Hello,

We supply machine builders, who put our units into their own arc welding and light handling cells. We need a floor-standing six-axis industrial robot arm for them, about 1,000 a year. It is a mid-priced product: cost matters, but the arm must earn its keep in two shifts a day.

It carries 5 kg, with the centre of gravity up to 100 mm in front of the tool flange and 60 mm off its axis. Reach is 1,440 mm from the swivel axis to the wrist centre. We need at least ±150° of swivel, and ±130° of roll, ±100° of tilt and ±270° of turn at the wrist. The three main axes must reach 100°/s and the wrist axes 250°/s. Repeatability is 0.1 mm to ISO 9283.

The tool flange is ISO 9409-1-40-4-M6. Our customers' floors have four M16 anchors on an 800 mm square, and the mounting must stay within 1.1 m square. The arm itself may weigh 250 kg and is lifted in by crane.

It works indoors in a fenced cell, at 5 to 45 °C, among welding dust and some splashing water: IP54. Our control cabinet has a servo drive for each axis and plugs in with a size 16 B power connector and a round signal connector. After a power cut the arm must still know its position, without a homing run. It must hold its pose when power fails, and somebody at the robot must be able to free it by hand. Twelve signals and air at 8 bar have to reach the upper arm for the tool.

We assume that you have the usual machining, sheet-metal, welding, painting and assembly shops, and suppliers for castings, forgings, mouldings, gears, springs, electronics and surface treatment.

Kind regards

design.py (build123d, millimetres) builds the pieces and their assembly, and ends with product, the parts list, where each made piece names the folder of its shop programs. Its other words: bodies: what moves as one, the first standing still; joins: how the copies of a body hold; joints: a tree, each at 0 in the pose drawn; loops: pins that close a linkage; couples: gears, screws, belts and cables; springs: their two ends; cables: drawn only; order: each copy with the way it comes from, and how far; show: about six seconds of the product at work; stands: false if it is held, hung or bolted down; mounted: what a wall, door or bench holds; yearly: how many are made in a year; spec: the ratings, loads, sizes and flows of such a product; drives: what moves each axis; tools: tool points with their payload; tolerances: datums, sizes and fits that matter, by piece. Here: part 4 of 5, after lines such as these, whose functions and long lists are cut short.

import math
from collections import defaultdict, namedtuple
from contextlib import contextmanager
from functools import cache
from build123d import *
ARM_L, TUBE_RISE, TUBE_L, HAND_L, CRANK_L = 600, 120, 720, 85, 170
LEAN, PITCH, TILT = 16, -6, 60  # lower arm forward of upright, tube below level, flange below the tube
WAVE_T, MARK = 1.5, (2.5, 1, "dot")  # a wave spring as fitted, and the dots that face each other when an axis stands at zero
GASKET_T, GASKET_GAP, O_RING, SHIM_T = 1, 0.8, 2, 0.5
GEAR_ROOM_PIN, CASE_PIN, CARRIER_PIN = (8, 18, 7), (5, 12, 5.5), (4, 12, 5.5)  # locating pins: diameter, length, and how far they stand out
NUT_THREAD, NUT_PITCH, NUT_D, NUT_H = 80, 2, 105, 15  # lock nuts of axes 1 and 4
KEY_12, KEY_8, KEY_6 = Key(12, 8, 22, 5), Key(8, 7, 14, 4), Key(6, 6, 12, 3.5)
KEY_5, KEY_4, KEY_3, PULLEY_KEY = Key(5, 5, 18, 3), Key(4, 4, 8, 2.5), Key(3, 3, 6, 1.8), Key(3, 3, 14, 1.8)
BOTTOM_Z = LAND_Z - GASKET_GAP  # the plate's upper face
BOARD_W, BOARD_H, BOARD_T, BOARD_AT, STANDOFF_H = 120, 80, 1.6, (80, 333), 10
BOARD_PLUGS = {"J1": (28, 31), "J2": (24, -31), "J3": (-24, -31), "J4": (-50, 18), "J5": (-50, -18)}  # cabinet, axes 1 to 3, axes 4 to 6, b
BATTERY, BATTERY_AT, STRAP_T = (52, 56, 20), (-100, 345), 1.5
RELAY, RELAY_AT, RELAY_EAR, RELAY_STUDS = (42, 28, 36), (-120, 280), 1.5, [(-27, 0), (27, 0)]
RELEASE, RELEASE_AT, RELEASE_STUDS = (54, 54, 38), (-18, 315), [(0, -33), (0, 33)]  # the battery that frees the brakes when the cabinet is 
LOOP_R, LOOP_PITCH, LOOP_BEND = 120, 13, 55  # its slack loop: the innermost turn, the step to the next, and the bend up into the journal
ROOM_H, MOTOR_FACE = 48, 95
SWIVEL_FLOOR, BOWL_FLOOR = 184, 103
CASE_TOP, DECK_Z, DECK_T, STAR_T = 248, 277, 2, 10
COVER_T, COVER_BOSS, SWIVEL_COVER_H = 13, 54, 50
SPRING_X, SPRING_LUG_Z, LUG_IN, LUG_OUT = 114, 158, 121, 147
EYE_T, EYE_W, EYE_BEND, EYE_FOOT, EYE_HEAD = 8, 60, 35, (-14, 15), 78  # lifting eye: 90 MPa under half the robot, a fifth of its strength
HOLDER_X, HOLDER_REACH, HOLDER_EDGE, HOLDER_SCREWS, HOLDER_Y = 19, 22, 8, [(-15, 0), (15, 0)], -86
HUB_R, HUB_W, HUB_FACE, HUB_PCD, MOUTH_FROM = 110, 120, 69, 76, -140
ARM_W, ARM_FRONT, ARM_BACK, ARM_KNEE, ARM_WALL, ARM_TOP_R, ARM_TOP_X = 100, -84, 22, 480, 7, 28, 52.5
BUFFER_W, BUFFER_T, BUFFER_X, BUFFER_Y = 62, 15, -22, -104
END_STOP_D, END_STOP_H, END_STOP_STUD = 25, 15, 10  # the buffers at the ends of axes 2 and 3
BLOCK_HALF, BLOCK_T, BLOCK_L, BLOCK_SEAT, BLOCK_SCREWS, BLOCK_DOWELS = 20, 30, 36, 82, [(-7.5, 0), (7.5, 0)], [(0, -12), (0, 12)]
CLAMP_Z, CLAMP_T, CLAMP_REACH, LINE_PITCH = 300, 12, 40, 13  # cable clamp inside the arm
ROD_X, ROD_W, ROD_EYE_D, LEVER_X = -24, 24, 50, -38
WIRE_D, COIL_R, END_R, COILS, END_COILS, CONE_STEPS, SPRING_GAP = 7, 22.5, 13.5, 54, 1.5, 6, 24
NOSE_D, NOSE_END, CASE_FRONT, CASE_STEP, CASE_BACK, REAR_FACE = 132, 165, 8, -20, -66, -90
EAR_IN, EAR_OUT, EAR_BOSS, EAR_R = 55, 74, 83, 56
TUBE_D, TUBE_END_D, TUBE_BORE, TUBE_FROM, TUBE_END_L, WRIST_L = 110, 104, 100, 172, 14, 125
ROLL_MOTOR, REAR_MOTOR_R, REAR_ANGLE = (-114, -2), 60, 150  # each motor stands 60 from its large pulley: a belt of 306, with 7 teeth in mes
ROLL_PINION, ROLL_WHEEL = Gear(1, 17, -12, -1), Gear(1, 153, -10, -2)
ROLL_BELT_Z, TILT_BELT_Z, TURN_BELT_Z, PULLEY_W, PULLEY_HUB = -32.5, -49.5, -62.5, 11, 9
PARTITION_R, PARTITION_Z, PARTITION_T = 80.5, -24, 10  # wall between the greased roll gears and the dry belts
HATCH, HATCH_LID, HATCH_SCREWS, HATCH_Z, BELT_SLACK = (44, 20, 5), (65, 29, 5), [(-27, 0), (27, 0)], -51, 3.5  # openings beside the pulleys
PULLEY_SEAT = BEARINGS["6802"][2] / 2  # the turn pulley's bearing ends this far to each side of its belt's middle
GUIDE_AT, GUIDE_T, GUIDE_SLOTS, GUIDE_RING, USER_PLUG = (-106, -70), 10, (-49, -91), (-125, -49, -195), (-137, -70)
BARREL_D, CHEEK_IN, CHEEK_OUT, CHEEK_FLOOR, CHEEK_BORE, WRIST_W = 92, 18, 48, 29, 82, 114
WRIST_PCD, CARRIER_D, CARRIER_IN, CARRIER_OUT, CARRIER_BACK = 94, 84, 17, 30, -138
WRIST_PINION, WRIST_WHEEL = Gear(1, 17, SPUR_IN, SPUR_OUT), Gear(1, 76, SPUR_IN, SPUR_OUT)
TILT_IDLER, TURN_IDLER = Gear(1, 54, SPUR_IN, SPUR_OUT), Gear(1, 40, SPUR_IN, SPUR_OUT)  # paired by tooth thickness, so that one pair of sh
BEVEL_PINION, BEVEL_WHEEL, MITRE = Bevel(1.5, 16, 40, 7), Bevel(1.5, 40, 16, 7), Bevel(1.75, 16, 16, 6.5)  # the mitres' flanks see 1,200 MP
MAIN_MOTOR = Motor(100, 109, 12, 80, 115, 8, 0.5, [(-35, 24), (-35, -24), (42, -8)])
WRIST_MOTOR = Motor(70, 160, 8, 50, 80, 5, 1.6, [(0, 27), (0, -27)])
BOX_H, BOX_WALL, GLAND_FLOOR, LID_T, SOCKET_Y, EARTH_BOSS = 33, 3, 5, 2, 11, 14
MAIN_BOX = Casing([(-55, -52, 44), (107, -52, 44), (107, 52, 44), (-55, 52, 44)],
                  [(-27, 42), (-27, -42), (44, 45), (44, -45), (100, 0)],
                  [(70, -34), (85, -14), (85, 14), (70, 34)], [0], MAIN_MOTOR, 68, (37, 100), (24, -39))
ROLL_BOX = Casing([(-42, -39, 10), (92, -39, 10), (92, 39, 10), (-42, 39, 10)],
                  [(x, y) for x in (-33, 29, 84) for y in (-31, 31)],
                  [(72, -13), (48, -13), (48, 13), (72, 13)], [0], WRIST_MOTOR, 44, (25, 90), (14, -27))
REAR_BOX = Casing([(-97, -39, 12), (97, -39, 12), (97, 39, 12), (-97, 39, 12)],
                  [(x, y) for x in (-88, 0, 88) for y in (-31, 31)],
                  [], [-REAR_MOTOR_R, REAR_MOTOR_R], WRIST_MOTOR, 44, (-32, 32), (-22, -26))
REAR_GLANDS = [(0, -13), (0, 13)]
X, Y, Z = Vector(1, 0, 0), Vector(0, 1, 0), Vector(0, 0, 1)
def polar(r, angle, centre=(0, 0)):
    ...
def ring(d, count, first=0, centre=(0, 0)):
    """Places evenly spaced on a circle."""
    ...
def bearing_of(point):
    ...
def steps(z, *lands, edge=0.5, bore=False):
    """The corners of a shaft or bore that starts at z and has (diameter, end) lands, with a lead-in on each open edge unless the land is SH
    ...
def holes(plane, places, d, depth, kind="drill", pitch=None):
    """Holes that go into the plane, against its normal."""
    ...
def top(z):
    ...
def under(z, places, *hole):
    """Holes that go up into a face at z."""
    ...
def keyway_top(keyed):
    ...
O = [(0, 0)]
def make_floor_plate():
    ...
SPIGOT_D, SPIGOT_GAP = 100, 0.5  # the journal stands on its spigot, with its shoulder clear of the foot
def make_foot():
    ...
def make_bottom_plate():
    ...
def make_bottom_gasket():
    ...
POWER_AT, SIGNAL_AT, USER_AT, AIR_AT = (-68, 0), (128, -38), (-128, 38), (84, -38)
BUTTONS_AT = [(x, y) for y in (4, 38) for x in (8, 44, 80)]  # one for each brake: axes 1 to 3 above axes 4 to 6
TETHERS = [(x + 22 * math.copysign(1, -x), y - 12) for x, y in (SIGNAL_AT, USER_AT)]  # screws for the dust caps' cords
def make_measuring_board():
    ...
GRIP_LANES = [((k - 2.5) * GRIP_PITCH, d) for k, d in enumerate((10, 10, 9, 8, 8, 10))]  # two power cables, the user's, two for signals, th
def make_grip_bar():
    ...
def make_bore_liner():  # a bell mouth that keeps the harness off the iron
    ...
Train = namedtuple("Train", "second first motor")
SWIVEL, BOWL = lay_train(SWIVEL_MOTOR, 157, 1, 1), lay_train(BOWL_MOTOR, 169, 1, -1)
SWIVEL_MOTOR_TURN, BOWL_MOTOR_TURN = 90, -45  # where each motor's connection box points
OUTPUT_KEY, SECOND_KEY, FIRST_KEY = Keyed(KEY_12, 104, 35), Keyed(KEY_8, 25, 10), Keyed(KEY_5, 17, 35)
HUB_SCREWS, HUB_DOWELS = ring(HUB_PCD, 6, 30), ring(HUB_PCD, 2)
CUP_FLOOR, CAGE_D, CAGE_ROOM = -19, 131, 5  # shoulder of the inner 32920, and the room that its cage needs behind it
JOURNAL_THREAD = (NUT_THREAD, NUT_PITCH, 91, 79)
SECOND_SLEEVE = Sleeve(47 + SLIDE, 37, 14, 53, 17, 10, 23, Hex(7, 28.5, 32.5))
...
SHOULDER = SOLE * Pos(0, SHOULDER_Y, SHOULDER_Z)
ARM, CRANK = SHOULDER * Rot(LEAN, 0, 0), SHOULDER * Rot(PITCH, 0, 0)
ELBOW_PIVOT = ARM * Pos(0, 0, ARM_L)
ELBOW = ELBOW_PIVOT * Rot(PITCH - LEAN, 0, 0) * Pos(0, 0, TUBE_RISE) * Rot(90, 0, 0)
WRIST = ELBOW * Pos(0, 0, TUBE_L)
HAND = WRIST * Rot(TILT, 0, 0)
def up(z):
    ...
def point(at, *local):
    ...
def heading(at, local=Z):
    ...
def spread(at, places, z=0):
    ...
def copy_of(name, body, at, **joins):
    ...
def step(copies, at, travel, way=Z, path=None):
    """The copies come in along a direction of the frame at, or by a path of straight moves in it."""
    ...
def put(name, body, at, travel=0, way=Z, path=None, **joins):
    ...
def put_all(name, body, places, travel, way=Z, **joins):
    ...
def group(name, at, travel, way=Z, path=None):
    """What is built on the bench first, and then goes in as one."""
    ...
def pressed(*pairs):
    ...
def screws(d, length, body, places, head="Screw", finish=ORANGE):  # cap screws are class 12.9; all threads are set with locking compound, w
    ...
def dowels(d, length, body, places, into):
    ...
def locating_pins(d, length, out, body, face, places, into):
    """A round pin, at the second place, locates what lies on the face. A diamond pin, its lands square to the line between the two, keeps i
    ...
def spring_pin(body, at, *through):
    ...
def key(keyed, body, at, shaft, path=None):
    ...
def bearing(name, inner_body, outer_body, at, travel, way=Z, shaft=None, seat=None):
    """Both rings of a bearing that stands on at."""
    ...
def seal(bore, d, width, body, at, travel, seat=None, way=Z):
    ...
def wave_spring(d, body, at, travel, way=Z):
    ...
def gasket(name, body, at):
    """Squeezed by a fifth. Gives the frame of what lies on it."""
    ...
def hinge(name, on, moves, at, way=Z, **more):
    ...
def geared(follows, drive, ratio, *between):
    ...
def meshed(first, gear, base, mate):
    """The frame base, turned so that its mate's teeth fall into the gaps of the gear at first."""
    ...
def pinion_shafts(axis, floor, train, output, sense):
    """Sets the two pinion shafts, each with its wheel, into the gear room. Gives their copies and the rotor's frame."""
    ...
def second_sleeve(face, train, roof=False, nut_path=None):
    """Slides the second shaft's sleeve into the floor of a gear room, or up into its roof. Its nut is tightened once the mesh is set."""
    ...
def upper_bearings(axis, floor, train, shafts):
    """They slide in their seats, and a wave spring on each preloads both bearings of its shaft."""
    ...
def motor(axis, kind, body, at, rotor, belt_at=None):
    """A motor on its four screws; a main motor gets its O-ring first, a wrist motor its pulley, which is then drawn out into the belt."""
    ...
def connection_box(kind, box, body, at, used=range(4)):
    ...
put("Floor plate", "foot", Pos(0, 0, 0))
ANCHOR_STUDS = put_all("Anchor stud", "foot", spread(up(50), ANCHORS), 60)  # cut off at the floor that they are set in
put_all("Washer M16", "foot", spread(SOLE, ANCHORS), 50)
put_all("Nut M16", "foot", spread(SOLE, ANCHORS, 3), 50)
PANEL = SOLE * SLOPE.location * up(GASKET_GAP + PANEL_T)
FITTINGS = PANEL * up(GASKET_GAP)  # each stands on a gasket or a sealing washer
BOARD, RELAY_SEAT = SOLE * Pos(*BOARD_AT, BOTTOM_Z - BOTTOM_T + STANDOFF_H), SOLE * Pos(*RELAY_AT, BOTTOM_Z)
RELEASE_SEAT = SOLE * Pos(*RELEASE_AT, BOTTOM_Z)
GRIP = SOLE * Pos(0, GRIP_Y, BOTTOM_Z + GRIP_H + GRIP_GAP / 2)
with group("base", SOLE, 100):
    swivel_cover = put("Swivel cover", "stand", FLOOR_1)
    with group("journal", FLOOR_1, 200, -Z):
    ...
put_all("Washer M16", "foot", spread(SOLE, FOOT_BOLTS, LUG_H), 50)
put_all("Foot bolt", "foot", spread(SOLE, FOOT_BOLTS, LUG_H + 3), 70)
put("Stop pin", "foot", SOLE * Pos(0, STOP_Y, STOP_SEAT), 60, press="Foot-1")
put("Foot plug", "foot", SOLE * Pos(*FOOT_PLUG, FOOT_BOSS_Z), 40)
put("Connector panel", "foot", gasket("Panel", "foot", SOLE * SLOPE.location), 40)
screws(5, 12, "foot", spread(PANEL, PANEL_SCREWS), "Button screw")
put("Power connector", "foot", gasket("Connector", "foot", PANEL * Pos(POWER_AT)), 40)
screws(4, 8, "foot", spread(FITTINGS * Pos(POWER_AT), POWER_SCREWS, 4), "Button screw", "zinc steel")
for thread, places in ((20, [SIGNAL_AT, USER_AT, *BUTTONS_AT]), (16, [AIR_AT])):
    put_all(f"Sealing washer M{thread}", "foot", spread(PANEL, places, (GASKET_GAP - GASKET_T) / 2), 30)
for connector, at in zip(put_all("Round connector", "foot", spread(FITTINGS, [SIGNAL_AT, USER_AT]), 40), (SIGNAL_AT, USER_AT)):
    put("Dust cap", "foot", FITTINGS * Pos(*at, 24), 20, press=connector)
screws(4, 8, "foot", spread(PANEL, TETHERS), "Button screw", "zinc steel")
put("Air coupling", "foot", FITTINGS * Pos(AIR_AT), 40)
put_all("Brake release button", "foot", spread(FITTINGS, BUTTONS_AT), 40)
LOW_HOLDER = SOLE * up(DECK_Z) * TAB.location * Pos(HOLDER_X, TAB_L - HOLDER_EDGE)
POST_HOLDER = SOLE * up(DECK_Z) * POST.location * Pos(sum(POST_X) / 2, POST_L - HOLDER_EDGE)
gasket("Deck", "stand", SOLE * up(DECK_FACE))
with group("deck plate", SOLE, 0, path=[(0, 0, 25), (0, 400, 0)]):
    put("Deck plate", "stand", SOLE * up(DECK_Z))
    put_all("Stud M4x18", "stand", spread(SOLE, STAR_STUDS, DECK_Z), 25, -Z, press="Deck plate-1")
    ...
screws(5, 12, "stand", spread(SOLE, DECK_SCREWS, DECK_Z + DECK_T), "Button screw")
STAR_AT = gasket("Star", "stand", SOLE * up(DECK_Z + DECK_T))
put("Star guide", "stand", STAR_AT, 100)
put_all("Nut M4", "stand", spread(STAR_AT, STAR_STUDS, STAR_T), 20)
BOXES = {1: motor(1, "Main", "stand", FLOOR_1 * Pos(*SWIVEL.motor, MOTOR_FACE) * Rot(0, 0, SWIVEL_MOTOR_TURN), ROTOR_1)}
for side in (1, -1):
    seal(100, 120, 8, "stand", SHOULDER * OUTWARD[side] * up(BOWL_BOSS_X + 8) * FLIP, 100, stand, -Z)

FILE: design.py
BLOCK_AT = SOLE * BLOCK.location
dowels(8, 18, "stand", [at * FLIP for at in spread(BLOCK_AT, BLOCK_DOWELS, 9.5)], stand)
with group("stop block", SOLE, 0, path=[(-12, 0, 0), (0, 300, 0)]):
    put("Stop block", "stand", BLOCK_AT)
    for face in BLOCK_FACES:
        put("End stop", "stand", BLOCK_AT * face.location, 20)
screws(8, 50, "stand", [at * FLIP for at in spread(BLOCK_AT, BLOCK_SCREWS, -BLOCK_L)])
with group("lower arm", ARM, 400):
    arm = put("Lower arm", "lower arm", ARM)
    put("Cable clamp", "lower arm", ARM * Pos(0, CLAMP_Y, CLAMP_Z), 450, -Z)
    screws(5, 16, "lower arm", spread(ARM * Plane((0, ARM_BACK - 1, CLAMP_Z + CLAMP_T / 2), X, Y).location, ring(30, 2)))
    CRANK_AT = CRANK * Pos(LEVER_X, 0, 0) * AGAINST_X
    crank = put("Crank", "crank", CRANK_AT, path=[(0, 0, -30), (-260, -120, 0)])
    bearing("61820", "crank", "lower arm", CRANK_AT * up(CRANK_SEAT_Z), 40, shaft=crank, seat=arm)
    BUFFER_AT = ARM * Pos(BUFFER_X, BUFFER_Y, 0) * Rot(90, 0, 0)
    put("Buffer", "lower arm", BUFFER_AT, 30)
    put("Washer M6", "lower arm", BUFFER_AT * up(BUFFER_T - 4), 20)
    screws(6, 25, "lower arm", [BUFFER_AT * up(BUFFER_T - 2.4)], "Button screw", "zinc steel")
    put_all("End stop", "lower arm", [ARM * face.location for face in ROD_STOP_FACES], 20)
for axis, side, link, angle in ((2, 1, "lower arm", LEAN), (3, -1, "crank", PITCH)):
    def handed(places):
        return [(side * x, y) for x, y in places]

    floor, train = SHOULDER * OUTWARD[side] * up(BOWL_FLOOR), Train(*handed(BOWL))
    output, face = floor * Rot(0, 0, side * angle), floor * up(ROOM_H)
    second_sleeve(floor, train, nut_path=[(-side * SLEEVE_BOSS_X, 0, 0), (0, 300, 100)])
    bowl_shafts, rotor = pinion_shafts(axis, floor, train, output, side)
    with group(f"shoulder shaft {axis}", floor, 150):
        shaft = put("Shoulder shaft", link, output)
        key(OUTPUT_KEY, link, output, shaft)
        put("Output wheel", link, output, 80, press=shaft)
        bearing("32920", link, "stand", floor * up(CUP_FLOOR), 60, -Z, shaft, stand)
        outer_cup = bearing("32920", link, "stand", face, 50, shaft=shaft)[1]
        dowels(8, 18, link, [at * FLIP for at in spread(output, HUB_DOWELS, HUB_FACE - BOWL_FLOOR + 9)], shaft)
    put("Shoulder shim", "stand", face * up(25), 20)
    screws(10, 130, link, spread(output, HUB_SCREWS, 73), finish=BLACK)
    upper_bearings(axis, floor, train, bowl_shafts)
    locating_pins(*GEAR_ROOM_PIN, "stand", face, handed(BOWL_DOWELS), stand)
    with group(f"bowl cover {axis}", face, 80):
        cover = put("Left bowl cover" if side > 0 else "Right bowl cover", "stand", face, press=outer_cup)
        second_sleeve(face, train, roof=True)
    screws(8, 25, "stand", spread(face, handed(BOWL_BOLTS), COVER_T))
    put("Bowl cap", "stand", face * up(COVER_BOSS - CAP_T - 2), 30, press=cover)
    put_all("Oil plug", "stand", spread(face, handed(OIL_PLUGS), PLUG_Z), 50)
    BOXES[axis] = motor(axis, "Main", "stand", floor * Pos(*train.motor, MOTOR_FACE) * Rot(0, 0, side * (90 + BOWL_MOTOR_TURN) - 90), rotor)
    eye_at = SHOULDER * OUTWARD[side] * Pos(0, SPRING_LUG_Z, LUG_OUT)
    put("Lifting eye", "stand", eye_at, 100)
    screws(10, 20, "stand", [eye_at * up(EYE_T)])

# ---------------------------------------------------------------- the wrist's gears, each turned to mesh with the one before
TILT_WHEEL_AT = HAND * ALONG_X
MITRE_AT = meshed(HAND, MITRE, HAND * AGAINST_X, MITRE)
IDLER_AT, CROSS_AT, PINION_AT = {}, {}, {}
for side, wheel_at, idler_gear in ((1, TILT_WHEEL_AT, TILT_IDLER), (-1, MITRE_AT, TURN_IDLER)):
    idler_z, cross_z = WRIST_TRAINS[side]
    IDLER_AT[side] = meshed(wheel_at, WRIST_WHEEL, WRIST * up(-idler_z) * OUTWARD[side], idler_gear)
    CROSS_AT[side] = meshed(IDLER_AT[side], idler_gear, WRIST * up(-cross_z) * OUTWARD[side], WRIST_PINION)
    PINION_AT[side] = meshed(CROSS_AT[side], BEVEL_WHEEL, WRIST * up(-cross_z) * Rot(0, 0, 85) * FLIP, BEVEL_PINION)
INNER_SHAFT_AT = PINION_AT[-1] * FLIP * up(WRIST_TRAINS[-1][1] - TUBE_L)


def cross_shaft(axis, side, name, gear, carrier, wheel):
    """Cross pinion and idler of one wrist train, once its bevel wheel lies in the carrier."""
    cross, idler, at = f"cross shaft {axis}", f"idler {axis}", CROSS_AT[side]
    with group(cross, at, 50):
        pinion = put("Cross pinion", cross, at, press=wheel)
        bearing("3001", cross, "tube", at * up(CROSS_BEARING), 30, -Z, pinion)
        put("Bevel shim", cross, at * up(BEVEL_BACK), 20, -Z)
        key(CROSS_KEY, cross, at, pinion)
    for part, z, clear in (("Large washer", BEVEL_HUB, 1.8), ("Thin nut M4", BEVEL_HUB - 1.2, 0.45)):
        step([copy_of(part, cross, at * up(z) * FLIP)], WRIST, 0, path=[(-side * clear, 0, 0), (0, 0, 100)])
    screws(4, 25, cross, [at * up(DRAW_SEAT)], finish=BLACK)
    keepers = spread(WRIST * up(-WRIST_TRAINS[side][1]) * OUTWARD[side], ring(2 * KEEPER_Y, 2), CARRIER_OUT)
    put_all("Large washer", "tube", keepers, 20)
    screws(4, 8, "tube", [keeper * up(1.2) for keeper in keepers], "Button screw", "zinc steel")
    pin = put("Idler pin", "tube", IDLER_AT[side], 30, press=carrier)
    with group(idler, IDLER_AT[side], 30):
        gear_copy = put(f"{name} idler", idler, IDLER_AT[side])
        bearing("6001", "tube", idler, IDLER_AT[side] * up(gear.z0), 20, shaft=pin, seat=gear_copy)
    for body, at in ((idler, IDLER_AT[side]), (cross, CROSS_AT[side]), (f"drive shaft {axis}", PINION_AT[side])):
        hinge(body, "tube", body, at)
    geared(idler, "axis 5" if side > 0 else "mitre shaft", -WRIST_WHEEL.teeth / gear.teeth, gear_copy, f"{name} wheel-1")
    geared(cross, idler, -gear.teeth / WRIST_PINION.teeth, pinion, gear_copy)
    geared(f"drive shaft {axis}", cross, -BEVEL_WHEEL.teeth / BEVEL_PINION.teeth, f"{name} pinion-1", wheel)


def pulley(name, body, shaft, shaft_at, place, keyed, rides_on=None):
    """Keyed to its shaft; a set screw bears on the key and takes up its play. rides_on: the body that takes the belt's pull, through a bearing in the belt's plane."""
    key(keyed, body, shaft_at, shaft, path=[(0, 0, 5), (0, -80, 0)])
    if rides_on:
        with group(f"{name.lower()} pulley", ELBOW, 80, -Z):
            wheel = put(f"{name} pulley", body, shaft_at * place)
            bearing("6802", rides_on, body, shaft_at * place * up(-PULLEY_SEAT), 20, -Z, seat=wheel)
    else:
        step([copy_of(f"{name} pulley", body, shaft_at * place)], ELBOW, 80, -Z)
    screws(4, SET_SCREW_L, body, [shaft_at * place * Pos(keyway_top(keyed) - 0.2 + SET_SCREW_L, 0, SET_SCREW_Z) * ALONG_X], "Set screw", BLACK)


def belt(axis, wheel, drive, at):
    """Hung on the large pulley, before its motor goes in."""
    copy = put("Belt", "elbow housing", at, 80, -Z)
    COUPLES.append({"follows": f"rotor {axis}", "drive": drive, "between": [f"Motor pulley-{axis - 3}", f"{wheel} pulley-1"], "belt": copy})


hinge("mitre shaft", "tilt body", "mitre shaft", MITRE_AT)  # it also turns with axis 5, and takes idler 6 and motor 6 along; a couple names one drive only
geared("mitre shaft", "axis 6", -1, "Mitre shaft-1", "Flange spindle-1")

# ---------------------------------------------------------------- elbow housing, tube and wrist
housing = copy_of("Elbow housing", "elbow housing", ELBOW)
step([housing], ELBOW, 200, Y)
for side in (1, -1):
    pivot = ELBOW_PIVOT * OUTWARD[side]
    seal(32, 42, 4, "elbow housing", pivot * up(EAR_IN + 4) * FLIP, 100, housing, -Z)
    put("Elbow spacer", "lower arm", pivot, 100)
    put("Elbow shim", "elbow housing", pivot * up(ELBOW_CONE_X - SHIM_T), 100)
    bearing("32005", "lower arm", "elbow housing", pivot * up(ELBOW_CONE_X), 100, seat=housing)  # packed with grease for life
    seal(35, 47, 6, "elbow housing", pivot * up(EAR_BOSS - 6), 100, housing)
    put("Elbow pin", "lower arm", pivot, 140)
ROD_AT = Pos(*point(CRANK, ROD_X, CRANK_L, 0)) * Rot(LEAN, 0, 0) * ALONG_X
put_all("Rod spacer", "crank", [ROD_AT], 20)
put_all("Rod spacer", "elbow housing", [ROD_AT * Pos(0, ARM_L)], 20)
LOOPS.append({"between": ["rod", "elbow housing"], "at": point(ROD_AT, 0, ARM_L, 0), "axis": [1, 0, 0]})
with group("rod", ROD_AT, 0, path=[(0, 0, 12), (300, 0, 0)]):
    rod = put("Parallel rod", "rod", ROD_AT)
    for link, eye in zip(("crank", "elbow housing"), ROD_EYES):
        bearing("4202", link, "rod", ROD_AT * Pos(*eye, -7), 40, seat=rod)

for link, eye in zip(("crank", "elbow housing"), ROD_EYES):
    put("Rod pin", link, ROD_AT * Pos(eye), 60)
with group("tube", ELBOW, 260):
    spindle = put("Tube spindle", "tube", ELBOW)
    tube = put("Arm tube", "tube", ELBOW, 40, weld=spindle)  # TIG, dressed flush
    put("Tube end", "tube", WRIST * up(-WRIST_L), 40, weld=tube)
    seal(100, 120, 8, "elbow housing", ELBOW * up(NOSE_END - 9), 220, housing, -Z)
    bearing("61818", "tube", "elbow housing", ELBOW * up(NOSE_END - 26), 200, -Z, spindle, housing)
    put("Tube spacer", "tube", ELBOW, 200, -Z)
bearing("61818", "tube", "elbow housing", ELBOW * up(6), 100, -Z, seat=housing)
ROLL_SEAT = ELBOW * Pos(ROLL_SLEEVE_AT) * Rot(0, 0, REAR_ANGLE + 90)
put("Roll sleeve", "elbow housing", ROLL_SEAT, 100, -Z)  # set to leave 0.03 of play at the tightest spot; the aluminium takes 0.01 of it at 5 C
put("Thin nut M6", "elbow housing", ROLL_SEAT * up(ROLL_PAD), 20)
ROLL_AT = meshed(ELBOW, ROLL_WHEEL, ELBOW * Pos(ROLL_PINION_AT), ROLL_PINION)
with group("roll pinion", ROLL_AT, 100, -Z):  # before the roll wheel, which its bearing can't pass
    roll_pinion = put("Roll pinion", "roll pinion", ROLL_AT)
    bearing("6800", "roll pinion", "elbow housing", ROLL_AT, 20, shaft=roll_pinion)
key(ROLL_KEY, "tube", ELBOW, spindle, path=[(0, 0, 4), (0, -80, 0)])
put("Roll wheel", "tube", ELBOW, 90, -Z, press=spindle)
put("Lock nut", "tube", ELBOW * up(ROLL_WHEEL.z0) * FLIP, 80)
with group("wrist", WRIST, 720):
    wrist = put("Wrist housing", "tube", WRIST)
    tilt_body = copy_of("Tilt body", "tilt body", HAND)
    step([tilt_body], WRIST, 120)
    for side in (1, -1):
        seal(50, 58, 4, "tube", WRIST * OUTWARD[side] * up(CHEEK_IN + 4) * FLIP, 50, wrist, -Z)
    with group("tilt wheel", TILT_WHEEL_AT, 60):  # each 61810 is pressed onto its hub at the bench, and its outer ring slides into the cheek up to the shoulder
        tilt_wheel = put("Tilt wheel", "tilt body", TILT_WHEEL_AT)
        bearing("61810", "tilt body", "tube", WRIST * ALONG_X * up(CHEEK_FLOOR - 7), 30, -Z, tilt_wheel)
        wave_spring(22, "tilt body", TILT_WHEEL_AT * up(MITRE_TAIL), 20, -Z)
    screws(4, 25, "tilt body", spread(TILT_WHEEL_AT, TRUNNION_SCREWS, TILT_WHEEL_HEADS), finish=BLACK)
    trunnion_seat = WRIST * AGAINST_X * up(CHEEK_FLOOR - 7)
    put("Trunnion shim", "tube", trunnion_seat, 50)
    with group("trunnion", MITRE_AT, 90):
        trunnion = put("Trunnion", "tilt body", HAND * AGAINST_X)
        bearing("61810", "tilt body", "tube", trunnion_seat * up(SHIM_T), 30, -Z, trunnion)
        put("Mitre shim", "tilt body", MITRE_AT * up(MITRE_SEAT + 7), 20, -Z)
        with group("mitre shaft", MITRE_AT, 50, -Z):
            mitre = put("Mitre shaft", "mitre shaft", MITRE_AT)
            bearing("6902", "mitre shaft", "tilt body", MITRE_AT * up(MITRE_SEAT), 40, Z, mitre)  # 1.24 kN at the 12 N m peak, of the 2.25 that it bears
            bearing("6900", "mitre shaft", "tilt body", MITRE_AT * up(-MITRE_TAIL), 20, -Z, mitre)
        key(MITRE_KEY, "mitre shaft", MITRE_AT, mitre)
    screws(4, 16, "tilt body", spread(HAND * AGAINST_X, TRUNNION_SCREWS, TRUNNION_HEADS), finish=BLACK)
    put("Turn wheel", "mitre shaft", MITRE_AT, 40, press=mitre)
    put("Neck shim", "tilt body", HAND * up(NECK_STEP), 40)
    with group("flange spindle", HAND, 90):
        flange_spindle = put("Flange spindle", "flange", HAND)
        bearing("6903", "flange", "tilt body", HAND * up(MITRE_SEAT), 70, shaft=flange_spindle)
        put("Spindle sleeve", "flange", HAND, 70)
        put("Bearing spacer", "tilt body", HAND, 70)
        bearing("6003", "flange", "tilt body", HAND * up(NECK_BEARING), 40, shaft=flange_spindle)
        key(FLANGE_KEY, "flange", HAND, flange_spindle)
    with group("neck ring", HAND, 30):
        neck_ring = put("Neck ring", "tilt body", HAND)
        seal(22, 28, 4, "tilt body", HAND * up(NECK_RING_Z + 1), 20, neck_ring, -Z)
    flange = put("Tool flange", "flange", HAND, 40, press=flange_spindle)
    put("Large washer", "flange", HAND * up(FLANGE_WELL), 20)
    screws(4, 8, "flange", [HAND * up(FLANGE_WELL + 1.2)], "Button screw", "zinc steel")
    locating_pins(*CARRIER_PIN, "tube", WRIST * up(CARRIER_SEAT) * FLIP, [(x, -y) for x, y in CARRIER_DOWELS], wrist)
    put_all("Carrier shim", "tube", [WRIST * Rot(0, 0, angle) * up(CARRIER_FACE) for angle in (0, 180)], 20, -Z)
    with group("gear carrier", WRIST, 130, -Z):
        carrier = put("Gear carrier", "tube", WRIST)
        pinion_ring = bearing("3804", "drive shaft 5", "tube", WRIST * up(CARRIER_WELL - 11), 110, seat=carrier)[0]
        with group("outer shaft", WRIST, 760):
            outer_shaft = put("Outer shaft", "drive shaft 5", ELBOW)
            tilt_pinion = put("Tilt pinion", "drive shaft 5", PINION_AT[1], 40, -Z, press=outer_shaft)
            put("Bush", "drive shaft 5", PINION_AT[1] * up(25), 30, -Z, press=tilt_pinion)
        pressed((pinion_ring, tilt_pinion))
        put("Thrust washer", "drive shaft 6", PINION_AT[-1] * up(TURN_PINION_END), 100, -Z)
        tilt_bevel, turn_pinion = copy_of("Bevel wheel", "cross shaft 5", CROSS_AT[1]), copy_of("Turn pinion", "drive shaft 6", PINION_AT[-1])
        step([tilt_bevel, turn_pinion], WRIST, 120)  # the pinion lies in the wheel's dish
        inner_shaft = put("Inner shaft", "drive shaft 6", INNER_SHAFT_AT, 720, -Z)
        spring_pin("drive shaft 6", PINION_AT[-1] * Pos(6, 0, TURN_PIN_Z) * AGAINST_X, turn_pinion, inner_shaft)
        cross_shaft(5, 1, "Tilt", TILT_IDLER, carrier, tilt_bevel)
        turn_bevel = copy_of("Bevel wheel", "cross shaft 6", CROSS_AT[-1])
        step([turn_bevel], WRIST, 120)
        cross_shaft(6, -1, "Turn", TURN_IDLER, carrier, turn_bevel)
    screws(4, 25, "tube", [at * FLIP for at in spread(WRIST, CARRIER_SCREWS, CARRIER_BACK)], finish=BLACK)
    for side in (1, -1):
        wrist_cover = put("Wrist cover", "tube", WRIST * OUTWARD[side], 30, press=wrist)
        put("Cover cap", "tube", WRIST * OUTWARD[side] * up(55), 20, snap=wrist_cover)
    screws(5, 6, "tube", [WRIST * Pos(-NIPPLE_X, *NIPPLE_AT) * AGAINST_X], "Button screw", "zinc steel")  # closes the grease hole
for x, y in WRIST_SCREWS:
    put("Screw M5x16", "tube", WRIST * Pos(x, y, FLUTE_Z[0]), path=[(0, 0, 20), (x, y, 0)])
put("Pointer", "flange", HAND * Pos(*FLANGE_TAPS[3], HAND_L), 30)
bearing("6002", "drive shaft 5", "tube", ELBOW * up(-26), 80, -Z, outer_shaft, spindle)

# ---------------------------------------------------------------- belts and motors of the wrist axes
ROLL_SPAN = Vector(ROLL_MOTOR) - Vector(ROLL_PINION_AT)
hinge("roll pinion", "elbow housing", "roll pinion", ROLL_AT)
geared("roll pinion", "axis 4", -ROLL_WHEEL.teeth / ROLL_PINION.teeth, "Roll pinion-1", "Roll wheel-1")
PARTITION = ELBOW * up(PARTITION_Z)
locating_pins(*CASE_PIN, "elbow housing", ELBOW * up(PARTITION_SEAT) * FLIP, [(x, -y) for x, y in PARTITION_DOWELS], housing)
with group("partition", ELBOW, 90, -Z):  # bedded in flange sealant, which is not drawn
    partition = put("Partition", "elbow housing", PARTITION)
    seal(NUT_D, 120, 7, "elbow housing", PARTITION * up(7) * FLIP, 20, partition)
    seal(12, 22, 7, "elbow housing", PARTITION * Pos(*ROLL_PINION_AT, 7) * FLIP, 20, partition)
screws(5, 16, "elbow housing", [at * FLIP for at in spread(PARTITION, PARTITION_SCREWS, 5)])
screws(5, 6, "elbow housing", [ELBOW * ROLL_FILLER.location], "Button screw", "zinc steel")  # closes the roll gears' grease hole
pulley("Roll", "roll pinion", roll_pinion, ROLL_AT, up(ROLL_BELT_Z) * FLIP, ROLL_PULLEY_KEY)
ROLL_MOTOR_AT = ELBOW * Pos(*ROLL_MOTOR, ROLL_PAD) * Rot(0, 0, -90)  # each wrist motor is bedded in flange sealant, which is not drawn
BELT_AT = {4: ELBOW * Pos(*ROLL_PINION_AT, ROLL_BELT_Z) * Rot(0, 0, bearing_of(tuple(ROLL_SPAN))),
           5: ELBOW * up(TILT_BELT_Z) * Rot(0, 0, REAR_ANGLE), 6: ELBOW * up(TURN_BELT_Z) * Rot(0, 0, REAR_ANGLE + 180)}
belt(4, "Roll", "roll pinion", BELT_AT[4])
BOXES[4] = motor(4, "Wrist", "elbow housing", ROLL_MOTOR_AT, ROLL_MOTOR_AT, BELT_AT[4])
pulley("Tilt", "drive shaft 5", outer_shaft, ELBOW, up(TILT_BELT_Z), TILT_PULLEY_KEY)
# Both drive shafts also turn with the tube, so their motors run whenever axis 4 does; a couple names one drive only
belt(5, "Tilt", "drive shaft 5", BELT_AT[5])
put("Oil plug", "elbow housing", ELBOW * GREASE_PLUG.offset(-2).location, 30)  # closes the hole through which that pulley's set screw is reached
put("Pulley spacer", "drive shaft 5", ELBOW, 40, -Z)
pulley("Turn", "drive shaft 6", inner_shaft, INNER_SHAFT_AT, up(TURN_BELT_Z) * FLIP, TURN_PULLEY_KEY, rides_on="drive shaft 5")
belt(6, "Turn", "drive shaft 6", BELT_AT[6])
locating_pins(*CASE_PIN, "elbow housing", ELBOW * up(CASE_BACK) * FLIP, [(x, -y) for x, y in REAR_DOWELS], housing)
ROLL_TAIL = ROLL_AT * up(CASE_BACK - 5)
bearing("6800", "roll pinion", "elbow housing", ROLL_TAIL, 20, -Z, roll_pinion)  # warmed, and slid up to the shoulder
with group("rear cover", ELBOW, 50, -Z):  # the roll pinion's bearings slide in their seats, and a wave spring preloads both
    put("Rear cover", "elbow housing", ELBOW)
    wave_spring(19, "elbow housing", ROLL_TAIL * up(-WAVE_T), 20)
screws(5, 20, "elbow housing", [at * FLIP for at in spread(ELBOW, REAR_SCREWS, CASE_BACK - REAR_COVER_T)])
HIGH_HOLDER = ELBOW * Pos(0, HOLDER_Y, CASE_BACK - REAR_COVER_T) * FLIP
with group("line holder", HIGH_HOLDER, 40):
    put("Line holder", "elbow housing", HIGH_HOLDER)
    put("Air outlet", "elbow housing", HIGH_HOLDER * Pos(LINES_X[3], HOLDER_REACH, CLAMP_T), 40)
    put("Thin nut M10x1", "elbow housing", HIGH_HOLDER * Pos(LINES_X[3], HOLDER_REACH) * FLIP * Rot(0, 0, 30), 30)
screws(5, 30, "elbow housing", spread(HIGH_HOLDER, HOLDER_SCREWS, CLAMP_T))
REAR = ELBOW * up(REAR_FACE) * Rot(0, 0, REAR_ANGLE) * FLIP
for axis, side, hatch in zip((5, 6), (1, -1), HATCHES):  # through the hatch the belt is held open, seen to seat, and plucked for its tension
    motor(axis, "Wrist", "elbow housing", REAR * Pos(side * REAR_MOTOR_R, 0), REAR * Pos(side * REAR_MOTOR_R, 0), BELT_AT[axis])
    hatch_lid = gasket("Hatch", "elbow housing", ELBOW * hatch.location)
    put("Hatch lid", "elbow housing", hatch_lid, 30)
    screws(4, 10, "elbow housing", spread(hatch_lid, HATCH_SCREWS, LID_T), "Button screw")
BOXES[5] = REAR * up(WRIST_MOTOR.length + GASKET_GAP)

# ---------------------------------------------------------------- harness fittings and springs
with group("cable guide", ELBOW, 120, -Y):
    put("Cable guide", "elbow housing", ELBOW)
    put("User socket", "elbow housing", ELBOW * Pos(*USER_PLUG, CASE_BACK), 30)
screws(8, 25, "elbow housing", [ELBOW * Pos(*GUIDE_AT, CASE_BACK + 10)])
connection_box("Main", MAIN_BOX, "stand", BOXES[1])
connection_box("Main", MAIN_BOX, "stand", BOXES[2])
connection_box("Main", MAIN_BOX, "stand", BOXES[3], used=(1, 2))
connection_box("Roll", ROLL_BOX, "elbow housing", BOXES[4])
connection_box("Rear", REAR_BOX, "elbow housing", BOXES[5])
REAR_LID = BOXES[5] * up(BOX_H + GASKET_GAP + REAR_LID_T)
put_all("Gland", "elbow housing", spread(REAR_LID, REAR_GLANDS), 30)
for side, hand in ((1, "left"), (-1, "right")):
    low, high = Vector(*point(SHOULDER, side * SPRING_X, 0, SPRING_LUG_Z)), Vector(*point(ELBOW_PIVOT, side * SPRING_X, 0, 0))
    ends = [(f"{hand} lower eye", "stand", Plane(low, X, high - low).location, -side), (f"{hand} upper eye", "lower arm", Plane(high, X, low - high).location, side)]
    with group(f"{hand} spring", SOLE, 300, -Y):
        ORDER[-1].append({"put": [copy_of("Spring plug", eye, at) for eye, _, at, _ in ends]})
        spring = put("Spring", ends[0][0], ends[0][2] * up(SPRING_GAP), SPRING_L + 20)  # its ends are then coned down over the plugs' heads
        for eye, link, at, _ in ends:
            with group(eye, at, 40, -Z):
                ORDER[-1].append({"put": [copy_of("Rod end", eye, at), copy_of("Rod end ball", link, at * ALONG_X)]})
                put("Thin nut M10", eye, at * up(SPRING_GAP) * FLIP, 30, -Z)
    for eye, link, at, way in ends:
        screws(10, 25, link, [at * OUTWARD[way] * up(7)], finish=BLACK)
        hinge(eye, link, eye, at, X)
    for (eye, _, at, _), (_, far_link, far_at, _) in zip(ends, ends[::-1]):
        LOOPS.append({"between": [eye, far_link], "type": "slot", "at": point(far_at), "axis": [1, 0, 0], "along": heading(at)})
    SPRINGS.append({"copy": spring, **{end: [eye, point(at, 0, 0, SPRING_GAP)] for end, (eye, _, at, _) in zip(("from", "to"), ends)}})


# ================================================================ harness
CABLES = []  # torsion-rated robot cable, threaded from the boxes down to the foot, before their contacts are latched into the plugs
POWER, SIGNAL, USER, HOSE = zip(LINES_D, ("black rubber", "#38383a rubber", "#6e2a24 rubber", "#2f6fe0 plastic"))
SLEEVED, EARTH_COLOUR = (9, "black rubber"), "#9ac42a plastic"


def station(body, at, place, way):
    return [body, point(at, *place), heading(at, Vector(way))]


def along(body, at, *stops):
    """Stations given as (x, y, z) and a direction."""
    return [station(body, at, stop[:3], stop[3:]) for stop in stops]


def straight(body, at, place, z0, z1):
    """Both ends of a hole."""
    return [station(body, at, (*place, z), Z * (z1 - z0)) for z in (z0, z1)]


def back(stations):
    return [[body, at, [-v for v in way]] for body, at, way in stations[::-1]]


def cable(kind, *stretches):
    CABLES.append({"d": kind[0], "finish": kind[1], "through": sum(stretches, [])})


def from_panel(place, shift=(0, 0)):
    return [station("foot", FITTINGS * Pos(place), (*shift, -14), -Z)]


def from_board(plug, pin=0):
    return [station("foot", BOARD * Pos(BOARD_PLUGS[plug]), (pin, 0, BOARD_T), Z)]


def up_the_journal(lane, height):
    """From its lane of the foot's clamp, loosely once round the bottom plate, and up axis 1 to the star guide.
    Over a metre lies free between the two, so the axis' 170 degrees twist it by less than 180 a metre."""
    (x, y), (lane_x, d), radius = STAR[lane], GRIP_LANES[lane], LOOP_R + lane * LOOP_PITCH
    lying, turn_in = BOTTOM_Z + d / 2 + 1, (radius + x) / 2
    return (along("foot", GRIP, (lane_x, CLAMP_T / 2, 0, 0, -1, 0), (lane_x, -CLAMP_T / 2, 0, 0, -1, 0))
            + along("foot", SOLE, *[(*polar(radius, angle), lying, *polar(1, angle - 90), 0) for angle in (4 * lane, *range(-30, -181, -30))])
            + along("foot", SOLE, (-radius, LOOP_BEND, lying, 0, 1, 0), (x - turn_in, LOOP_BEND + radius / 2 + 5 * lane, (2 * lying + height) / 3, 150, 0, height - lying))
            + along("foot", SOLE, (x, y + LOOP_BEND, height, 0, -1, 0), (x, y, height + LOOP_BEND, 0, 0, 1))
            + straight("stand", STAR_AT, STAR[lane], -DECK_T - GASKET_GAP, STAR_T))


def over_the_deck(k):
    """From the star guide through the holder beside motor 1."""
    return along("stand", SOLE, (-20 + 15 * k, 50, 335, 0, 1, 0)) + straight("stand", POST_HOLDER, (LINES_X[k], HOLDER_REACH), CLAMP_T, 0)


def up_the_arm(k, short=0):
    """Through the axes of shoulder and elbow, where its length doesn't change."""
    x = LINES_X[k]
    return (straight("stand", LOW_HOLDER, (x, HOLDER_REACH), 0, CLAMP_T) + along("stand", SHOULDER, (x + 10, 0, 0, 0, -2, 3))
            + along("lower arm", ARM, (x + 4, -45, 115, 0, 0, 1)) + straight("lower arm", ARM, (x, CLAMP_Y - CLAMP_REACH), CLAMP_Z, CLAMP_Z + CLAMP_T)
            + along("lower arm", ARM, (x, -52, 505, 0, 0, 1), (x, -24, 572, 0, 1, 1)) + along("elbow housing", HIGH_HOLDER, (x, HOLDER_REACH, short, 0, 0, 1)))


def into_box(axis, k):
    """In through a gland."""
    if axis == 5:
        return straight("elbow housing", REAR_LID, REAR_GLANDS[k], 25, -8)
    return straight("stand" if axis < 4 else "elbow housing", BOXES[axis], (MAIN_BOX if axis < 4 else ROLL_BOX).glands[k], -25, 8)


def past_holder(k):
    return along("elbow housing", HIGH_HOLDER, (LINES_X[k], HOLDER_REACH, CLAMP_T, 0, 0, 1))


def through_guide(lane, slot):
    return straight("elbow housing", ELBOW, (GUIDE_LANES[lane], GUIDE_SLOTS[slot]), CASE_BACK - GUIDE_T, CASE_BACK)


# ---------------------------------------------------------------- in the foot
cable((6, SIGNAL[1]), from_panel(SIGNAL_AT), along("foot", SOLE, (122, 298, 95, 0, 1, -1)), back(from_board("J1")))
for row in (BUTTONS_AT[:3], BUTTONS_AT[3:]):  # from the power connector, whose spare contacts join the cores, to one button after the other
    stops = [(POWER_AT[0] + 6, row[0][1]), *row]
    for (x0, y), (x1, _) in zip(stops, stops[1:]):
        cable((4, POWER[1]), from_panel((x0 + 4, y)), along("foot", FITTINGS, ((x0 + x1) / 2, y, -14 - (x1 - x0 - 8) / 2, 1, 0, 0)), back(from_panel((x1 - 4, y))))
cable((3, POWER[1]), from_panel(BUTTONS_AT[-1], (4, 0)), back(from_board("J5", 6)))  # the buttons' 24 V, by the relay on the board
cable((7, POWER[1]), from_panel(POWER_AT, (-9, 4)), along("foot", RELAY_SEAT, (12, 0, RELAY[2], 0, 0, -1)))  # the phases of motors 2 and 3, and the coil's two cores
cable((4, EARTH_COLOUR), from_panel(POWER_AT, (8, -34)), along("foot", SOLE, (-40, 240, 94, 1, -3, 0), (0, 130, 90, 0, -1, 0)), [station("foot", EARTH, (0, -6, 2), Y)])
for at, tether in zip((SIGNAL_AT, USER_AT), TETHERS):
    cable((1.5, "black plastic"), along("foot", PANEL, (*tether, 2.2, 0, 0, 1), (*tether, 28, 0, 0, 1), (*at, 29 + GASKET_GAP, 0, 0, -1)))
for side, colour in ((-1, "red plastic"), (1, "black plastic")):
    cable((1.8, colour), along("foot", SOLE * Pos(*BATTERY_AT, BOTTOM_Z), (BATTERY[0] / 2, 20, 10 + 4 * side, 1, 0, 0), (112, 7, 34 + 2 * side, 1, 0, 0)),
          back(from_board("J4", 1.25 * side)))
    cable((1.8, colour), along("foot", RELEASE_SEAT, (RELEASE[0] / 2, 0, 28 + 2 * side, 1, 0, 0)), back(from_board("J5", 1.25 * side)))

# ---------------------------------------------------------------- the stand's pair: round motor 1 to box 2, back to box 1, on to box 3
cable(POWER, from_panel(POWER_AT, (8, -10)), up_the_journal(1, 51), over_the_deck(0),
      along("stand", SOLE, (-6, 196, 282, 2, 4, -2), (85, 262, 272, 1, 0, 0), (190, 160, 262, 1, -3, 0), (232, 45, 261, 1, -2, 0)), into_box(2, 0))
cable(SIGNAL, from_board("J2"), along("foot", SOLE, (62, 276, 50, -3, -2, 0)), up_the_journal(4, 14), over_the_deck(1),
      along("stand", SOLE, (8, 192, 290, 2, 4, -2), (85, 250, 285, 1, 0, 0), (185, 185, 310, 2, -3, 1), (242, 86, 312, 2, -3, 0)), into_box(2, 3))
cable(POWER, back(into_box(2, 1)), along("stand", SOLE, (238, 68, 268, -1, 2, 0), (172, 168, 288, -2, 2, 1)), into_box(1, 0))
cable(SIGNAL, back(into_box(2, 2)), along("stand", SOLE, (244, 84, 287, -1, 2, 0), (170, 190, 294, -2, 2, 0), (100, 226, 308, -3, -1, 1)), into_box(1, 2))
cable(POWER, back(into_box(1, 1)), along("stand", SOLE, (50, 204, 312, -1, 0, 0), (-110, 160, 300, -3, -2, 0)), into_box(3, 1))
cable(SIGNAL, back(into_box(1, 3)), along("stand", SOLE, (10, 190, 324, -6, -1, -1), (-110, 145, 290, -3, -2, -1)), into_box(3, 2))

# ---------------------------------------------------------------- the arm's four lines, and the loops behind the elbow
cable(POWER, from_panel(POWER_AT, (0, 22)), up_the_journal(0, 40), up_the_arm(0), past_holder(0),
      along("elbow housing", ELBOW, (0, -118, -170, 0, -1, -6), (-14, -142, -290, -1, 0, -2), (-70, -146, -332, -1, 0, 0), (-132, -122, -262, -1, 1, 4)),
      through_guide(0, 1), along("elbow housing", ELBOW, (-132, -92, 30, 0, 0, 1)), into_box(4, 0))
cable(SIGNAL, from_board("J3"), along("foot", SOLE, (38, 276, 46, -2, -3, 0)), up_the_journal(3, 51), up_the_arm(1), past_holder(1),
      along("elbow housing", ELBOW, (12, -112, -170, 0, 0, -1), (-4, -128, -280, -1, 0, -2), (-62, -132, -322, -1, 0, 0), (-120, -112, -255, -1, 1, 4)),
      through_guide(1, 1), along("elbow housing", ELBOW, (-116, -92, 30, 1, 0, 6)), into_box(4, 3))

cable(USER, from_panel(USER_AT), along("foot", SOLE, (-70, 284, 28, 4, -3, -1)), up_the_journal(2, 40), up_the_arm(2), past_holder(2))
cable(SLEEVED, past_holder(2), along("elbow housing", ELBOW, (24, -108, -170, 0, 0, -1), (4, -114, -290, -1, 0, -2), (-66, -114, -340, -1, 0, 0), (-132, -92, -262, -1, 1, 5),
                                     (*USER_PLUG, CASE_BACK - 14, 0, 0, 1)))
cable(HOSE, from_panel(AIR_AT), along("foot", SOLE, (66, 272, 88, -2, -2, -5)), up_the_journal(5, 56), up_the_arm(3, -6))
for k, kind in enumerate((POWER, SIGNAL)):
    x, y, z = GUIDE_RING
    cable(kind, back(into_box(4, k + 1)), back(through_guide(k, 0)), straight("elbow housing", ELBOW, (x - 5 + 11 * k, y), z + 7, z - 7),
          along("elbow housing", ELBOW, (-112 + 12 * k, -58, -310, 1, 0, -4), (-58 + 10 * k, -38 + 16 * k, -366, 2, 1, 0)), into_box(5, k))

# ---------------------------------------------------------------- in the boxes: each motor's cores branch to its plugs, the rest run on unspliced
for axis, box in ((1, MAIN_BOX), (2, MAIN_BOX), (3, MAIN_BOX), (4, ROLL_BOX)):
    body = "stand" if axis < 4 else "elbow housing"
    for way, near, far, colour in ((-1, 1, 0, "brown plastic"), (1, 2, 3, "white plastic")):
        (x0, y0), (x1, y1) = box.glands[near], box.glands[far]
        cable((3, colour), into_box(axis, near)[1:], along(body, BOXES[axis], (x0 - 12, y0, 20, -1, 0, 0), (11, way * SOCKET_Y, 18, -1, 0, 0)))
        if axis != 3:
            cable((3.5, colour), into_box(axis, near)[1:], along(body, BOXES[axis], ((x0 + x1) / 2, (y0 + y1) / 2, 20.5, x1 - x0, y1 - y0, 0)), back(into_box(axis, far)[1:]))
for k, (way, colour) in enumerate(((-1, "brown plastic"), (1, "white plastic"))):
    for side in (1, -1):
        cable((3, colour), into_box(5, k)[1:], along("elbow housing", BOXES[5], (side * 12, REAR_GLANDS[k][1], 17, side, 0, 0), (side * (REAR_MOTOR_R - 11), way * SOCKET_Y, 17, side, 0, 0)))
for axis, box in ((1, MAIN_BOX), (2, MAIN_BOX), (3, MAIN_BOX), (4, ROLL_BOX), (5, REAR_BOX)):
    body, (x, y) = "stand" if axis < 4 else "elbow housing", box.earth
    cable((2.5, EARTH_COLOUR), into_box(axis, int(axis < 5))[1:], along(body, BOXES[axis], (x + 4, y + 3, EARTH_BOSS + 2, -2, -1, -1)))


# ================================================================ pieces
IRON, DUCTILE, CAST_AL, DIE_AL, BAR_AL, SHEET_AL = "cast iron", "ductile iron", "aluminium A356", "aluminium A380", "aluminium 6061-T6", "aluminium 5052-H32"
GEAR_STEEL, C45, ALLOY, S235, S355, SHEET = "case-hardening steel 16MnCr5", "steel C45", "alloy steel 42CrMo4", "mild steel S235", "structural steel S355", "steel DC01"
MADE = {(S235, "#808890 paint"): ["Floor plate"],
        (IRON, ORANGE): ["Foot", "Stand", "Swivel cover", "Left bowl cover", "Right bowl cover"],
        (DUCTILE, ORANGE): ["Crank", "Parallel rod", "Tilt body"],
        (CAST_AL, ORANGE): ["Lower arm", "Elbow housing", "Rear cover", "Cable guide", "Wrist housing"],
        ("cast steel", "steel"): ["Gear carrier"],
        (DIE_AL, ORANGE): ["Main box", "Roll box", "Rear box", "Main lid"],
        (SHEET_AL, ORANGE): ["Roll lid", "Rear lid", "Hatch lid"],
        (BAR_AL, ORANGE): ["Wrist cover"],
        (BAR_AL, "aluminium"): ["Motor pulley", "Roll pulley", "Tilt pulley", "Turn pulley", "Partition"],
        (S235, ORANGE): ["Bottom plate", "Connector panel"],
        (SHEET, ORANGE): ["Deck plate"],
        (SHEET, "zinc steel"): ["Battery strap"],
        (SHEET, "steel"): ["Carrier shim"],
        (S355, ORANGE): ["Tube spindle", "Arm tube", "Tube end", "Lifting eye"],
        (S355, "steel"): ["Outer shaft", "Tube spacer"],
        (C45, ORANGE): ["Stop pin", "Spring plug", "Stop block"],
        (C45, "steel"): ["Journal", "Shoulder shaft", "Rod spacer", "Inner shaft", "Idler pin", "Trunnion", "Bearing spacer", "Pulley flange",
                         "Second sleeve", "Roll sleeve", "Lock nut", "Elbow spacer", "Spindle sleeve", "Neck ring"],
        (ALLOY, ORANGE): ["Elbow pin", "Rod pin"],
        (ALLOY, "steel"): ["Tool flange"],
        (GEAR_STEEL, "steel"): ["Output wheel", "Second wheel", "First wheel", "Second shaft", "First shaft", "Roll wheel", "Roll pinion", "Tilt pinion", "Turn pinion",
                                "Bevel wheel", "Cross pinion", "Tilt idler", "Turn idler", "Tilt wheel", "Turn wheel", "Mitre shaft", "Flange spindle"],
        ("spring steel", ORANGE): ["Spring"],
        ("acetal (POM)", "black plastic"): ["Star guide", "Cable clamp", "Line holder", "Grip bar", "Bore liner"],
        (ALLOY, "white paint"): ["Pointer"],
        (S235, "steel"): ["Pulley spacer"],
        ("rubber NBR", "black rubber"): ["Buffer", "Main lid gasket", "Roll lid gasket", "Rear lid gasket", "Main motor gasket", "Wrist motor gasket", "Panel gasket", "Hatch gasket",
                                         "Deck gasket", "Star gasket", "Bottom gasket"],
        ("FR4", "green plastic"): ["Measuring board"]}
PIECES = {name: {"folder": name.lower().replace(" ", "_"), "material": material, "finish": finish} for (material, finish), names in MADE.items() for name in names}
PIECES["Spring"]["set"] = True


def male(d, pitch, z0, z1):
    return [{"male": True, "d": d, "pitch": pitch, "from": [0, 0, z0], "to": [0, 0, z1]}]


def female(table, d):
    return [{"male": False, "d": d, "pitch": h.pitch, "from": list(h.at), "to": list(h.at + h.way * h.depth)} for h in table if h.pitch and h.d == d]


for name, threads in {"Elbow pin": male(*ELBOW_PIN_THREAD), "Lower arm": female(ARM_HOLES, 24), "Rod pin": male(*ROD_PIN_THREAD), "Crank": female(CRANK_HOLES, 12),
                      "Elbow housing": female(ELBOW_HOLES, 12), "Pointer": male(*POINTER_THREAD), "Tool flange": female(FLANGE_HOLES, 6),
                      "Journal": male(*JOURNAL_THREAD), "Tube spindle": male(*TUBE_SPINDLE_THREAD), "Lock nut": female(under(0, O, NUT_THREAD, NUT_H, "thread", NUT_PITCH), NUT_THREAD),
                      "Second sleeve": male(*sleeve_thread(SECOND_SLEEVE)), "Roll sleeve": male(*sleeve_thread(ROLL_SLEEVE)),
                      "Neck ring": male(*NECK_THREAD), "Tilt body": female(TILT_BODY_HOLES, NECK_THREAD[0])}.items():
    PIECES[name]["threads"] = threads


def unit(what, material, finish, grams=None, threads=None):
    return {"bought": what, "material": material, "finish": finish, **({"grams": grams} if grams else {}), **({"threads": threads} if threads else {})}


MAIN_SERVO = "AC servo motor 0.9 kW, 3 N m, peak 7.5 N m, 3000 rpm, 3.5 A, with resolver, thermistor, 24 V brake, shaft seal and pinion"
WRIST_SERVO = "AC servo motor 0.33 kW, 0.8 N m, peak 2.4 N m, 4000 rpm, 1.6 A, with resolver, thermistor, 24 V brake and keyed 10 mm shaft"
ROD_END = "rod end ISO 12240-4 K, bore 10, male M10"
BOUGHT.update({
    "Main motor": unit(MAIN_SERVO, "steel", ORANGE, 3700, female(holes(top(MAIN_MOTOR.length), MAIN_MOTOR.box_screws, 4, 10, "tap"), 4)),
    "Main rotor": unit(MAIN_SERVO, "steel", "steel", 1100),
    "Wrist motor": unit(WRIST_SERVO, "steel", ORANGE, 1700, female(holes(top(WRIST_MOTOR.length), WRIST_MOTOR.box_screws, 4, 10, "tap"), 4)),
    "Wrist rotor": unit(WRIST_SERVO, "steel", "steel", 600),
    "Motor plug": unit("keyed 9-way crimp plug, 600 V 10 A", "PA6", "white plastic", 6),
    "Belt": unit("toothed belt HTD 306-3M-9, high-power grade", "rubber CR", "black rubber", 7),
    "Rod end": unit(ROD_END, "steel", "zinc steel", 50, male(10, 1.5, 16, 48)),
    "Rod end ball": unit(ROD_END, "bearing steel 100Cr6", "steel", 15),
    "End stop": unit("polyurethane stop buffer 25 x 15, 90 Shore A, on a steel plate with a stud M6x10", "TPU", "black rubber", 16, male(6, 1, 0, -END_STOP_STUD)),
    "Diamond pin 8x18": unit("diamond locating pin 8 x 18, shank r6, relieved head 7.97 x 7.5, hardened and ground", "steel", "steel", 6),
    "Diamond pin 5x12": unit("diamond locating pin 5 x 12, shank r6, relieved head 4.97 x 6, hardened and ground", "steel", "steel", 1.4),
    "Diamond pin 4x12": unit("diamond locating pin 4 x 12, shank r6, relieved head 3.97 x 6, hardened and ground", "steel", "steel", 0.9),
    "Earth tag": unit("toothed earthing ring terminal M4, tinned", "brass", "nickel"),
    "Oil plug": unit("screw plug M12x1.5 with bonded seal", "steel", ORANGE, 18, male(12, 1.5, 0, -9)),
    "Grease nipple": unit("grease nipple DIN 71412 A M6", "steel", "zinc steel", 3, male(6, 1, 0, -5.5)),
    "Grease ring": unit("sheet-steel bearing seal ring (Nilos JV type) for a 32918", "steel", "zinc steel", 13),
    "Foot plug": unit("screw plug M16", "steel", BLACK, 45, male(16, 2, 0, -12)),
    "Blanking plug": unit("blanking plug M16x1.5", "PA6", "black plastic", 3, male(16, 1.5, 0, -7)),
    "Bowl cap": unit("rubber-coated steel end cap seal 130 x 10", "rubber NBR", ORANGE, 160),
    "O-ring": {"bought": f"ORING {MAIN_MOTOR.pilot}x{O_RING}"},
    "Stem O-ring": {"bought": f"ORING {STEM_RING}x{O_RING}"},
    "Journal O-ring": {"bought": f"ORING {SPIGOT_D}x{O_RING}"},
    "Shoulder shim": unit("shim ring 131 x 140, about 0.5, picked to preload the bearings", "steel", "steel"),
    "Elbow shim": unit("shim ring 42 x 47, about 0.5, picked to preload the bearings", "steel", "steel"),
    "Trunnion shim": unit("shim ring 60 x 65, about 0.5, picked to preload the bearings", "steel", "steel"),
    "Bevel shim": unit("shim ring 12 x 16, about 1.5, picked to set the bevel gears' play", "steel", "steel"),
    "Mitre shim": unit("shim ring 24 x 28, about 0.5, picked to set the mitres' play", "steel", "steel"),
    "Neck shim": unit("shim ring 30 x 35, about 0.5, picked to set the mitres' play", "steel", "steel"),
    "Large washer": unit("large washer 4.3 x 15 x 1.2", "steel", "zinc steel", 2),
    "Cover cap": unit("snap-in cap for a 30 mm hole", "LDPE", "black plastic", 3),
    "Power connector": unit("heavy-duty bulkhead connector size 16 B, 40 poles, 250 V 10 A", "aluminium", "grey paint", 260),
    "Connector gasket": unit("flange gasket for a size 16 B bulkhead housing", "rubber NBR", "black rubber"),
    "Sealing washer M20": unit("flat sealing washer 20 x 25 x 1", "rubber NBR", "black rubber"),
    "Sealing washer M16": unit("flat sealing washer 16 x 20 x 1", "rubber NBR", "black rubber"),
    "Round connector": unit("circular bulkhead connector, 12 poles, M20x1.5", "brass", "nickel", 45, male(20, 1.5, 0, -14)),
    "Dust cap": unit("push-on dust cap with cord for a circular connector", "LDPE", "black plastic", 3),
    "User socket": unit("circular socket, 12 poles, M20x1.5, with dust cap", "PA6", "black plastic", 25, male(20, 1.5, 0, -14)),
    "Air coupling": unit("bulkhead air coupling M16x1.5, 8 bar", "brass", "brass", 35, male(16, 1.5, 0, -14)),
    "Air outlet": unit("self-sealing bulkhead air coupling M10x1 with a barb for a 6.5 mm hose, 8 bar", "brass", "brass", 25, male(10, 1, 0, -18)),
    "Brake release button": unit("sealed, shrouded push button, one changeover and one separate make contact 24 V 5 A, M20x1.5, marked with its axis", "PA6", "black plastic", 20, male(20, 1.5, 0, -14)),
    "Braking relay": unit("flange-mounted power relay, coil 24 V, four make contacts 250 V 10 A, with push-on tabs", "PA6", "black plastic", 70),
    "Battery": unit("primary lithium backup battery pack 7.2 V with fuse, lead and plug", "ABS", "blue plastic", 80),
    "Release battery": unit("flange-mounted pack of nine primary lithium cells 3 V 1.4 Ah in series, with fuse, lead and plug", "ABS", "blue plastic", 190),
    "Bush": unit("wrapped PTFE-lined plain bush 8 x 10 x 10", "phosphor bronze", "bronze", 2),
    "Thrust washer": unit("PTFE-faced bronze thrust washer 8 x 13", "phosphor bronze", "bronze", 1),
    "Gland": {"bought": "GLAND M16", "finish": "nickel"},
    "Standoff": {"bought": f"STANDOFF M3x{STANDOFF_H}"},
    "Foot bolt": {"bought": "ISO4017 M16x55", "finish": BLACK},
    "Anchor stud": {"bought": "ROD M16x50", "finish": BLACK},
    "Nut M16": {"bought": "ISO4032 M16", "finish": "steel"},
    "Stud M4x18": {"bought": "STUD M4x18"},
    "Stud M4x10": {"bought": "STUD M4x10"},
    "Stud M5x35": {"bought": "STUD M5x35"},
    "Thin nut M4": {"bought": "ISO4035 M4"},
    "Thin nut M6": {"bought": "ISO4035 M6", "finish": ORANGE},
    "Thin nut M10x1": {"bought": "ISO4035 M10x1"},
    "Thin nut M10": {"bought": "ISO4035 M10"},
    "Nut M4": {"bought": "ISO4032 M4"},
    "Nut M5": {"bought": "ISO4032 M5"},
    "Washer M16": {"bought": "ISO7089 M16"},
    "Washer M6": {"bought": "ISO7089 M6"}})


def copies(name, piece):
    return [place * piece for place in PLACES[name]]


if __name__ == "__main__":
    assembly = Compound(children=[
        *copies("Floor plate", make_floor_plate()),  # Floor plate
        *copies("Anchor stud", make_round(steps(-50, (16, 0), edge=1))),  # Anchor stud
        *copies("Washer M16", make_ring(17, 30, 3)),  # Washer M16
        *copies("Nut M16", make_nut(16, 24, 14.8)),  # Nut M16
        *copies("Swivel cover", make_swivel_cover()),  # Swivel cover
        *copies("Dowel 8x18", make_dowel(8, 18)),  # Dowel 8x18
        *copies("Diamond pin 8x18", make_diamond_pin(*GEAR_ROOM_PIN)),  # Diamond pin 8x18
        *copies("Journal", make_journal()),  # Journal
        *copies("Bearing 32922 inner", make_inner_ring("32922")),  # Bearing 32922 inner
        *copies("Bearing 32922 outer", make_outer_ring("32922")),  # Bearing 32922 outer
        *copies("Key 12x8x22", make_key(KEY_12)),  # Key 12x8x22
        *copies("Seal 120x150x12", make_seal(120, 150, 12)),  # Seal 120x150x12
        *copies("Bearing 6204 inner", make_inner_ring("6204")),  # Bearing 6204 inner
        *copies("Bearing 6204 outer", make_outer_ring("6204")),  # Bearing 6204 outer
        *copies("Bearing 6202 inner", make_inner_ring("6202")),  # Bearing 6202 inner
        *copies("Bearing 6202 outer", make_outer_ring("6202")),  # Bearing 6202 outer
        *copies("Second shaft", make_second_shaft()),  # Second shaft
        *copies("Key 8x7x14", make_key(KEY_8)),  # Key 8x7x14
        *copies("Second wheel", make_second_wheel()),  # Second wheel
        *copies("First shaft", make_first_shaft()),  # First shaft
        *copies("Key 5x5x18", make_key(KEY_5)),  # Key 5x5x18
        *copies("First wheel", make_first_wheel()),  # First wheel
        *copies("Output wheel", make_output_wheel()),  # Output wheel
        *copies("Second sleeve", make_second_sleeve()),  # Second sleeve
        *copies("Wave spring 47", make_wave_spring(47)),  # Wave spring 47
        *copies("Wave spring 35", make_wave_spring(35)),  # Wave spring 35
        *copies("Wave spring 22", make_wave_spring(22)),  # Wave spring 22
        *copies("Wave spring 19", make_wave_spring(19)),  # Wave spring 19
        *copies("Stand", make_stand()),  # Stand
        *copies("Screw M8x20", make_cap_screw(8, 20)),  # Screw M8x20
        *copies("Oil plug", make_hex_bolt(12, 9, 15, 6)),  # Oil plug
        *copies("Grease ring", make_grease_ring()),  # Grease ring
        *copies("Grease nipple", make_grease_nipple()),  # Grease nipple
        *copies("Bearing 32918 inner", make_inner_ring("32918")),  # Bearing 32918 inner
        *copies("Bearing 32918 outer", make_outer_ring("32918")),  # Bearing 32918 outer
        *copies("Lock nut", make_lock_nut()),  # Lock nut
        *copies("Seal 105x130x12", make_seal(105, 130, 12)),  # Seal 105x130x12
        *copies("Foot", make_foot()),  # Foot
        *copies("Bore liner", make_bore_liner()),  # Bore liner
        *copies("Grip bar", make_grip_bar()),  # Grip bar
        *copies("Stud M5x35", make_round([(2.5, 0), (2.5, 34.5), (2, 35)])),  # Stud M5x35
        *copies("Screw M10x35", make_cap_screw(10, 35)),  # Screw M10x35
        *copies("Washer M6", make_ring(6.4, 12, 1.6)),  # Washer M6
        *copies("Screw M6x12", make_cap_screw(6, 12)),  # Screw M6x12
        *copies("Bottom plate", make_bottom_plate()),  # Bottom plate
        *copies("Bottom gasket", make_bottom_gasket()),  # Bottom gasket
        *copies("Standoff", make_ring(3, 4.2, STANDOFF_H)),  # Standoff
        *copies("Stud M4x10", make_round([(2, 0), (2, 9.5), (1.5, 10)])),  # Stud M4x10
        *copies("Measuring board", make_measuring_board()),  # Measuring board
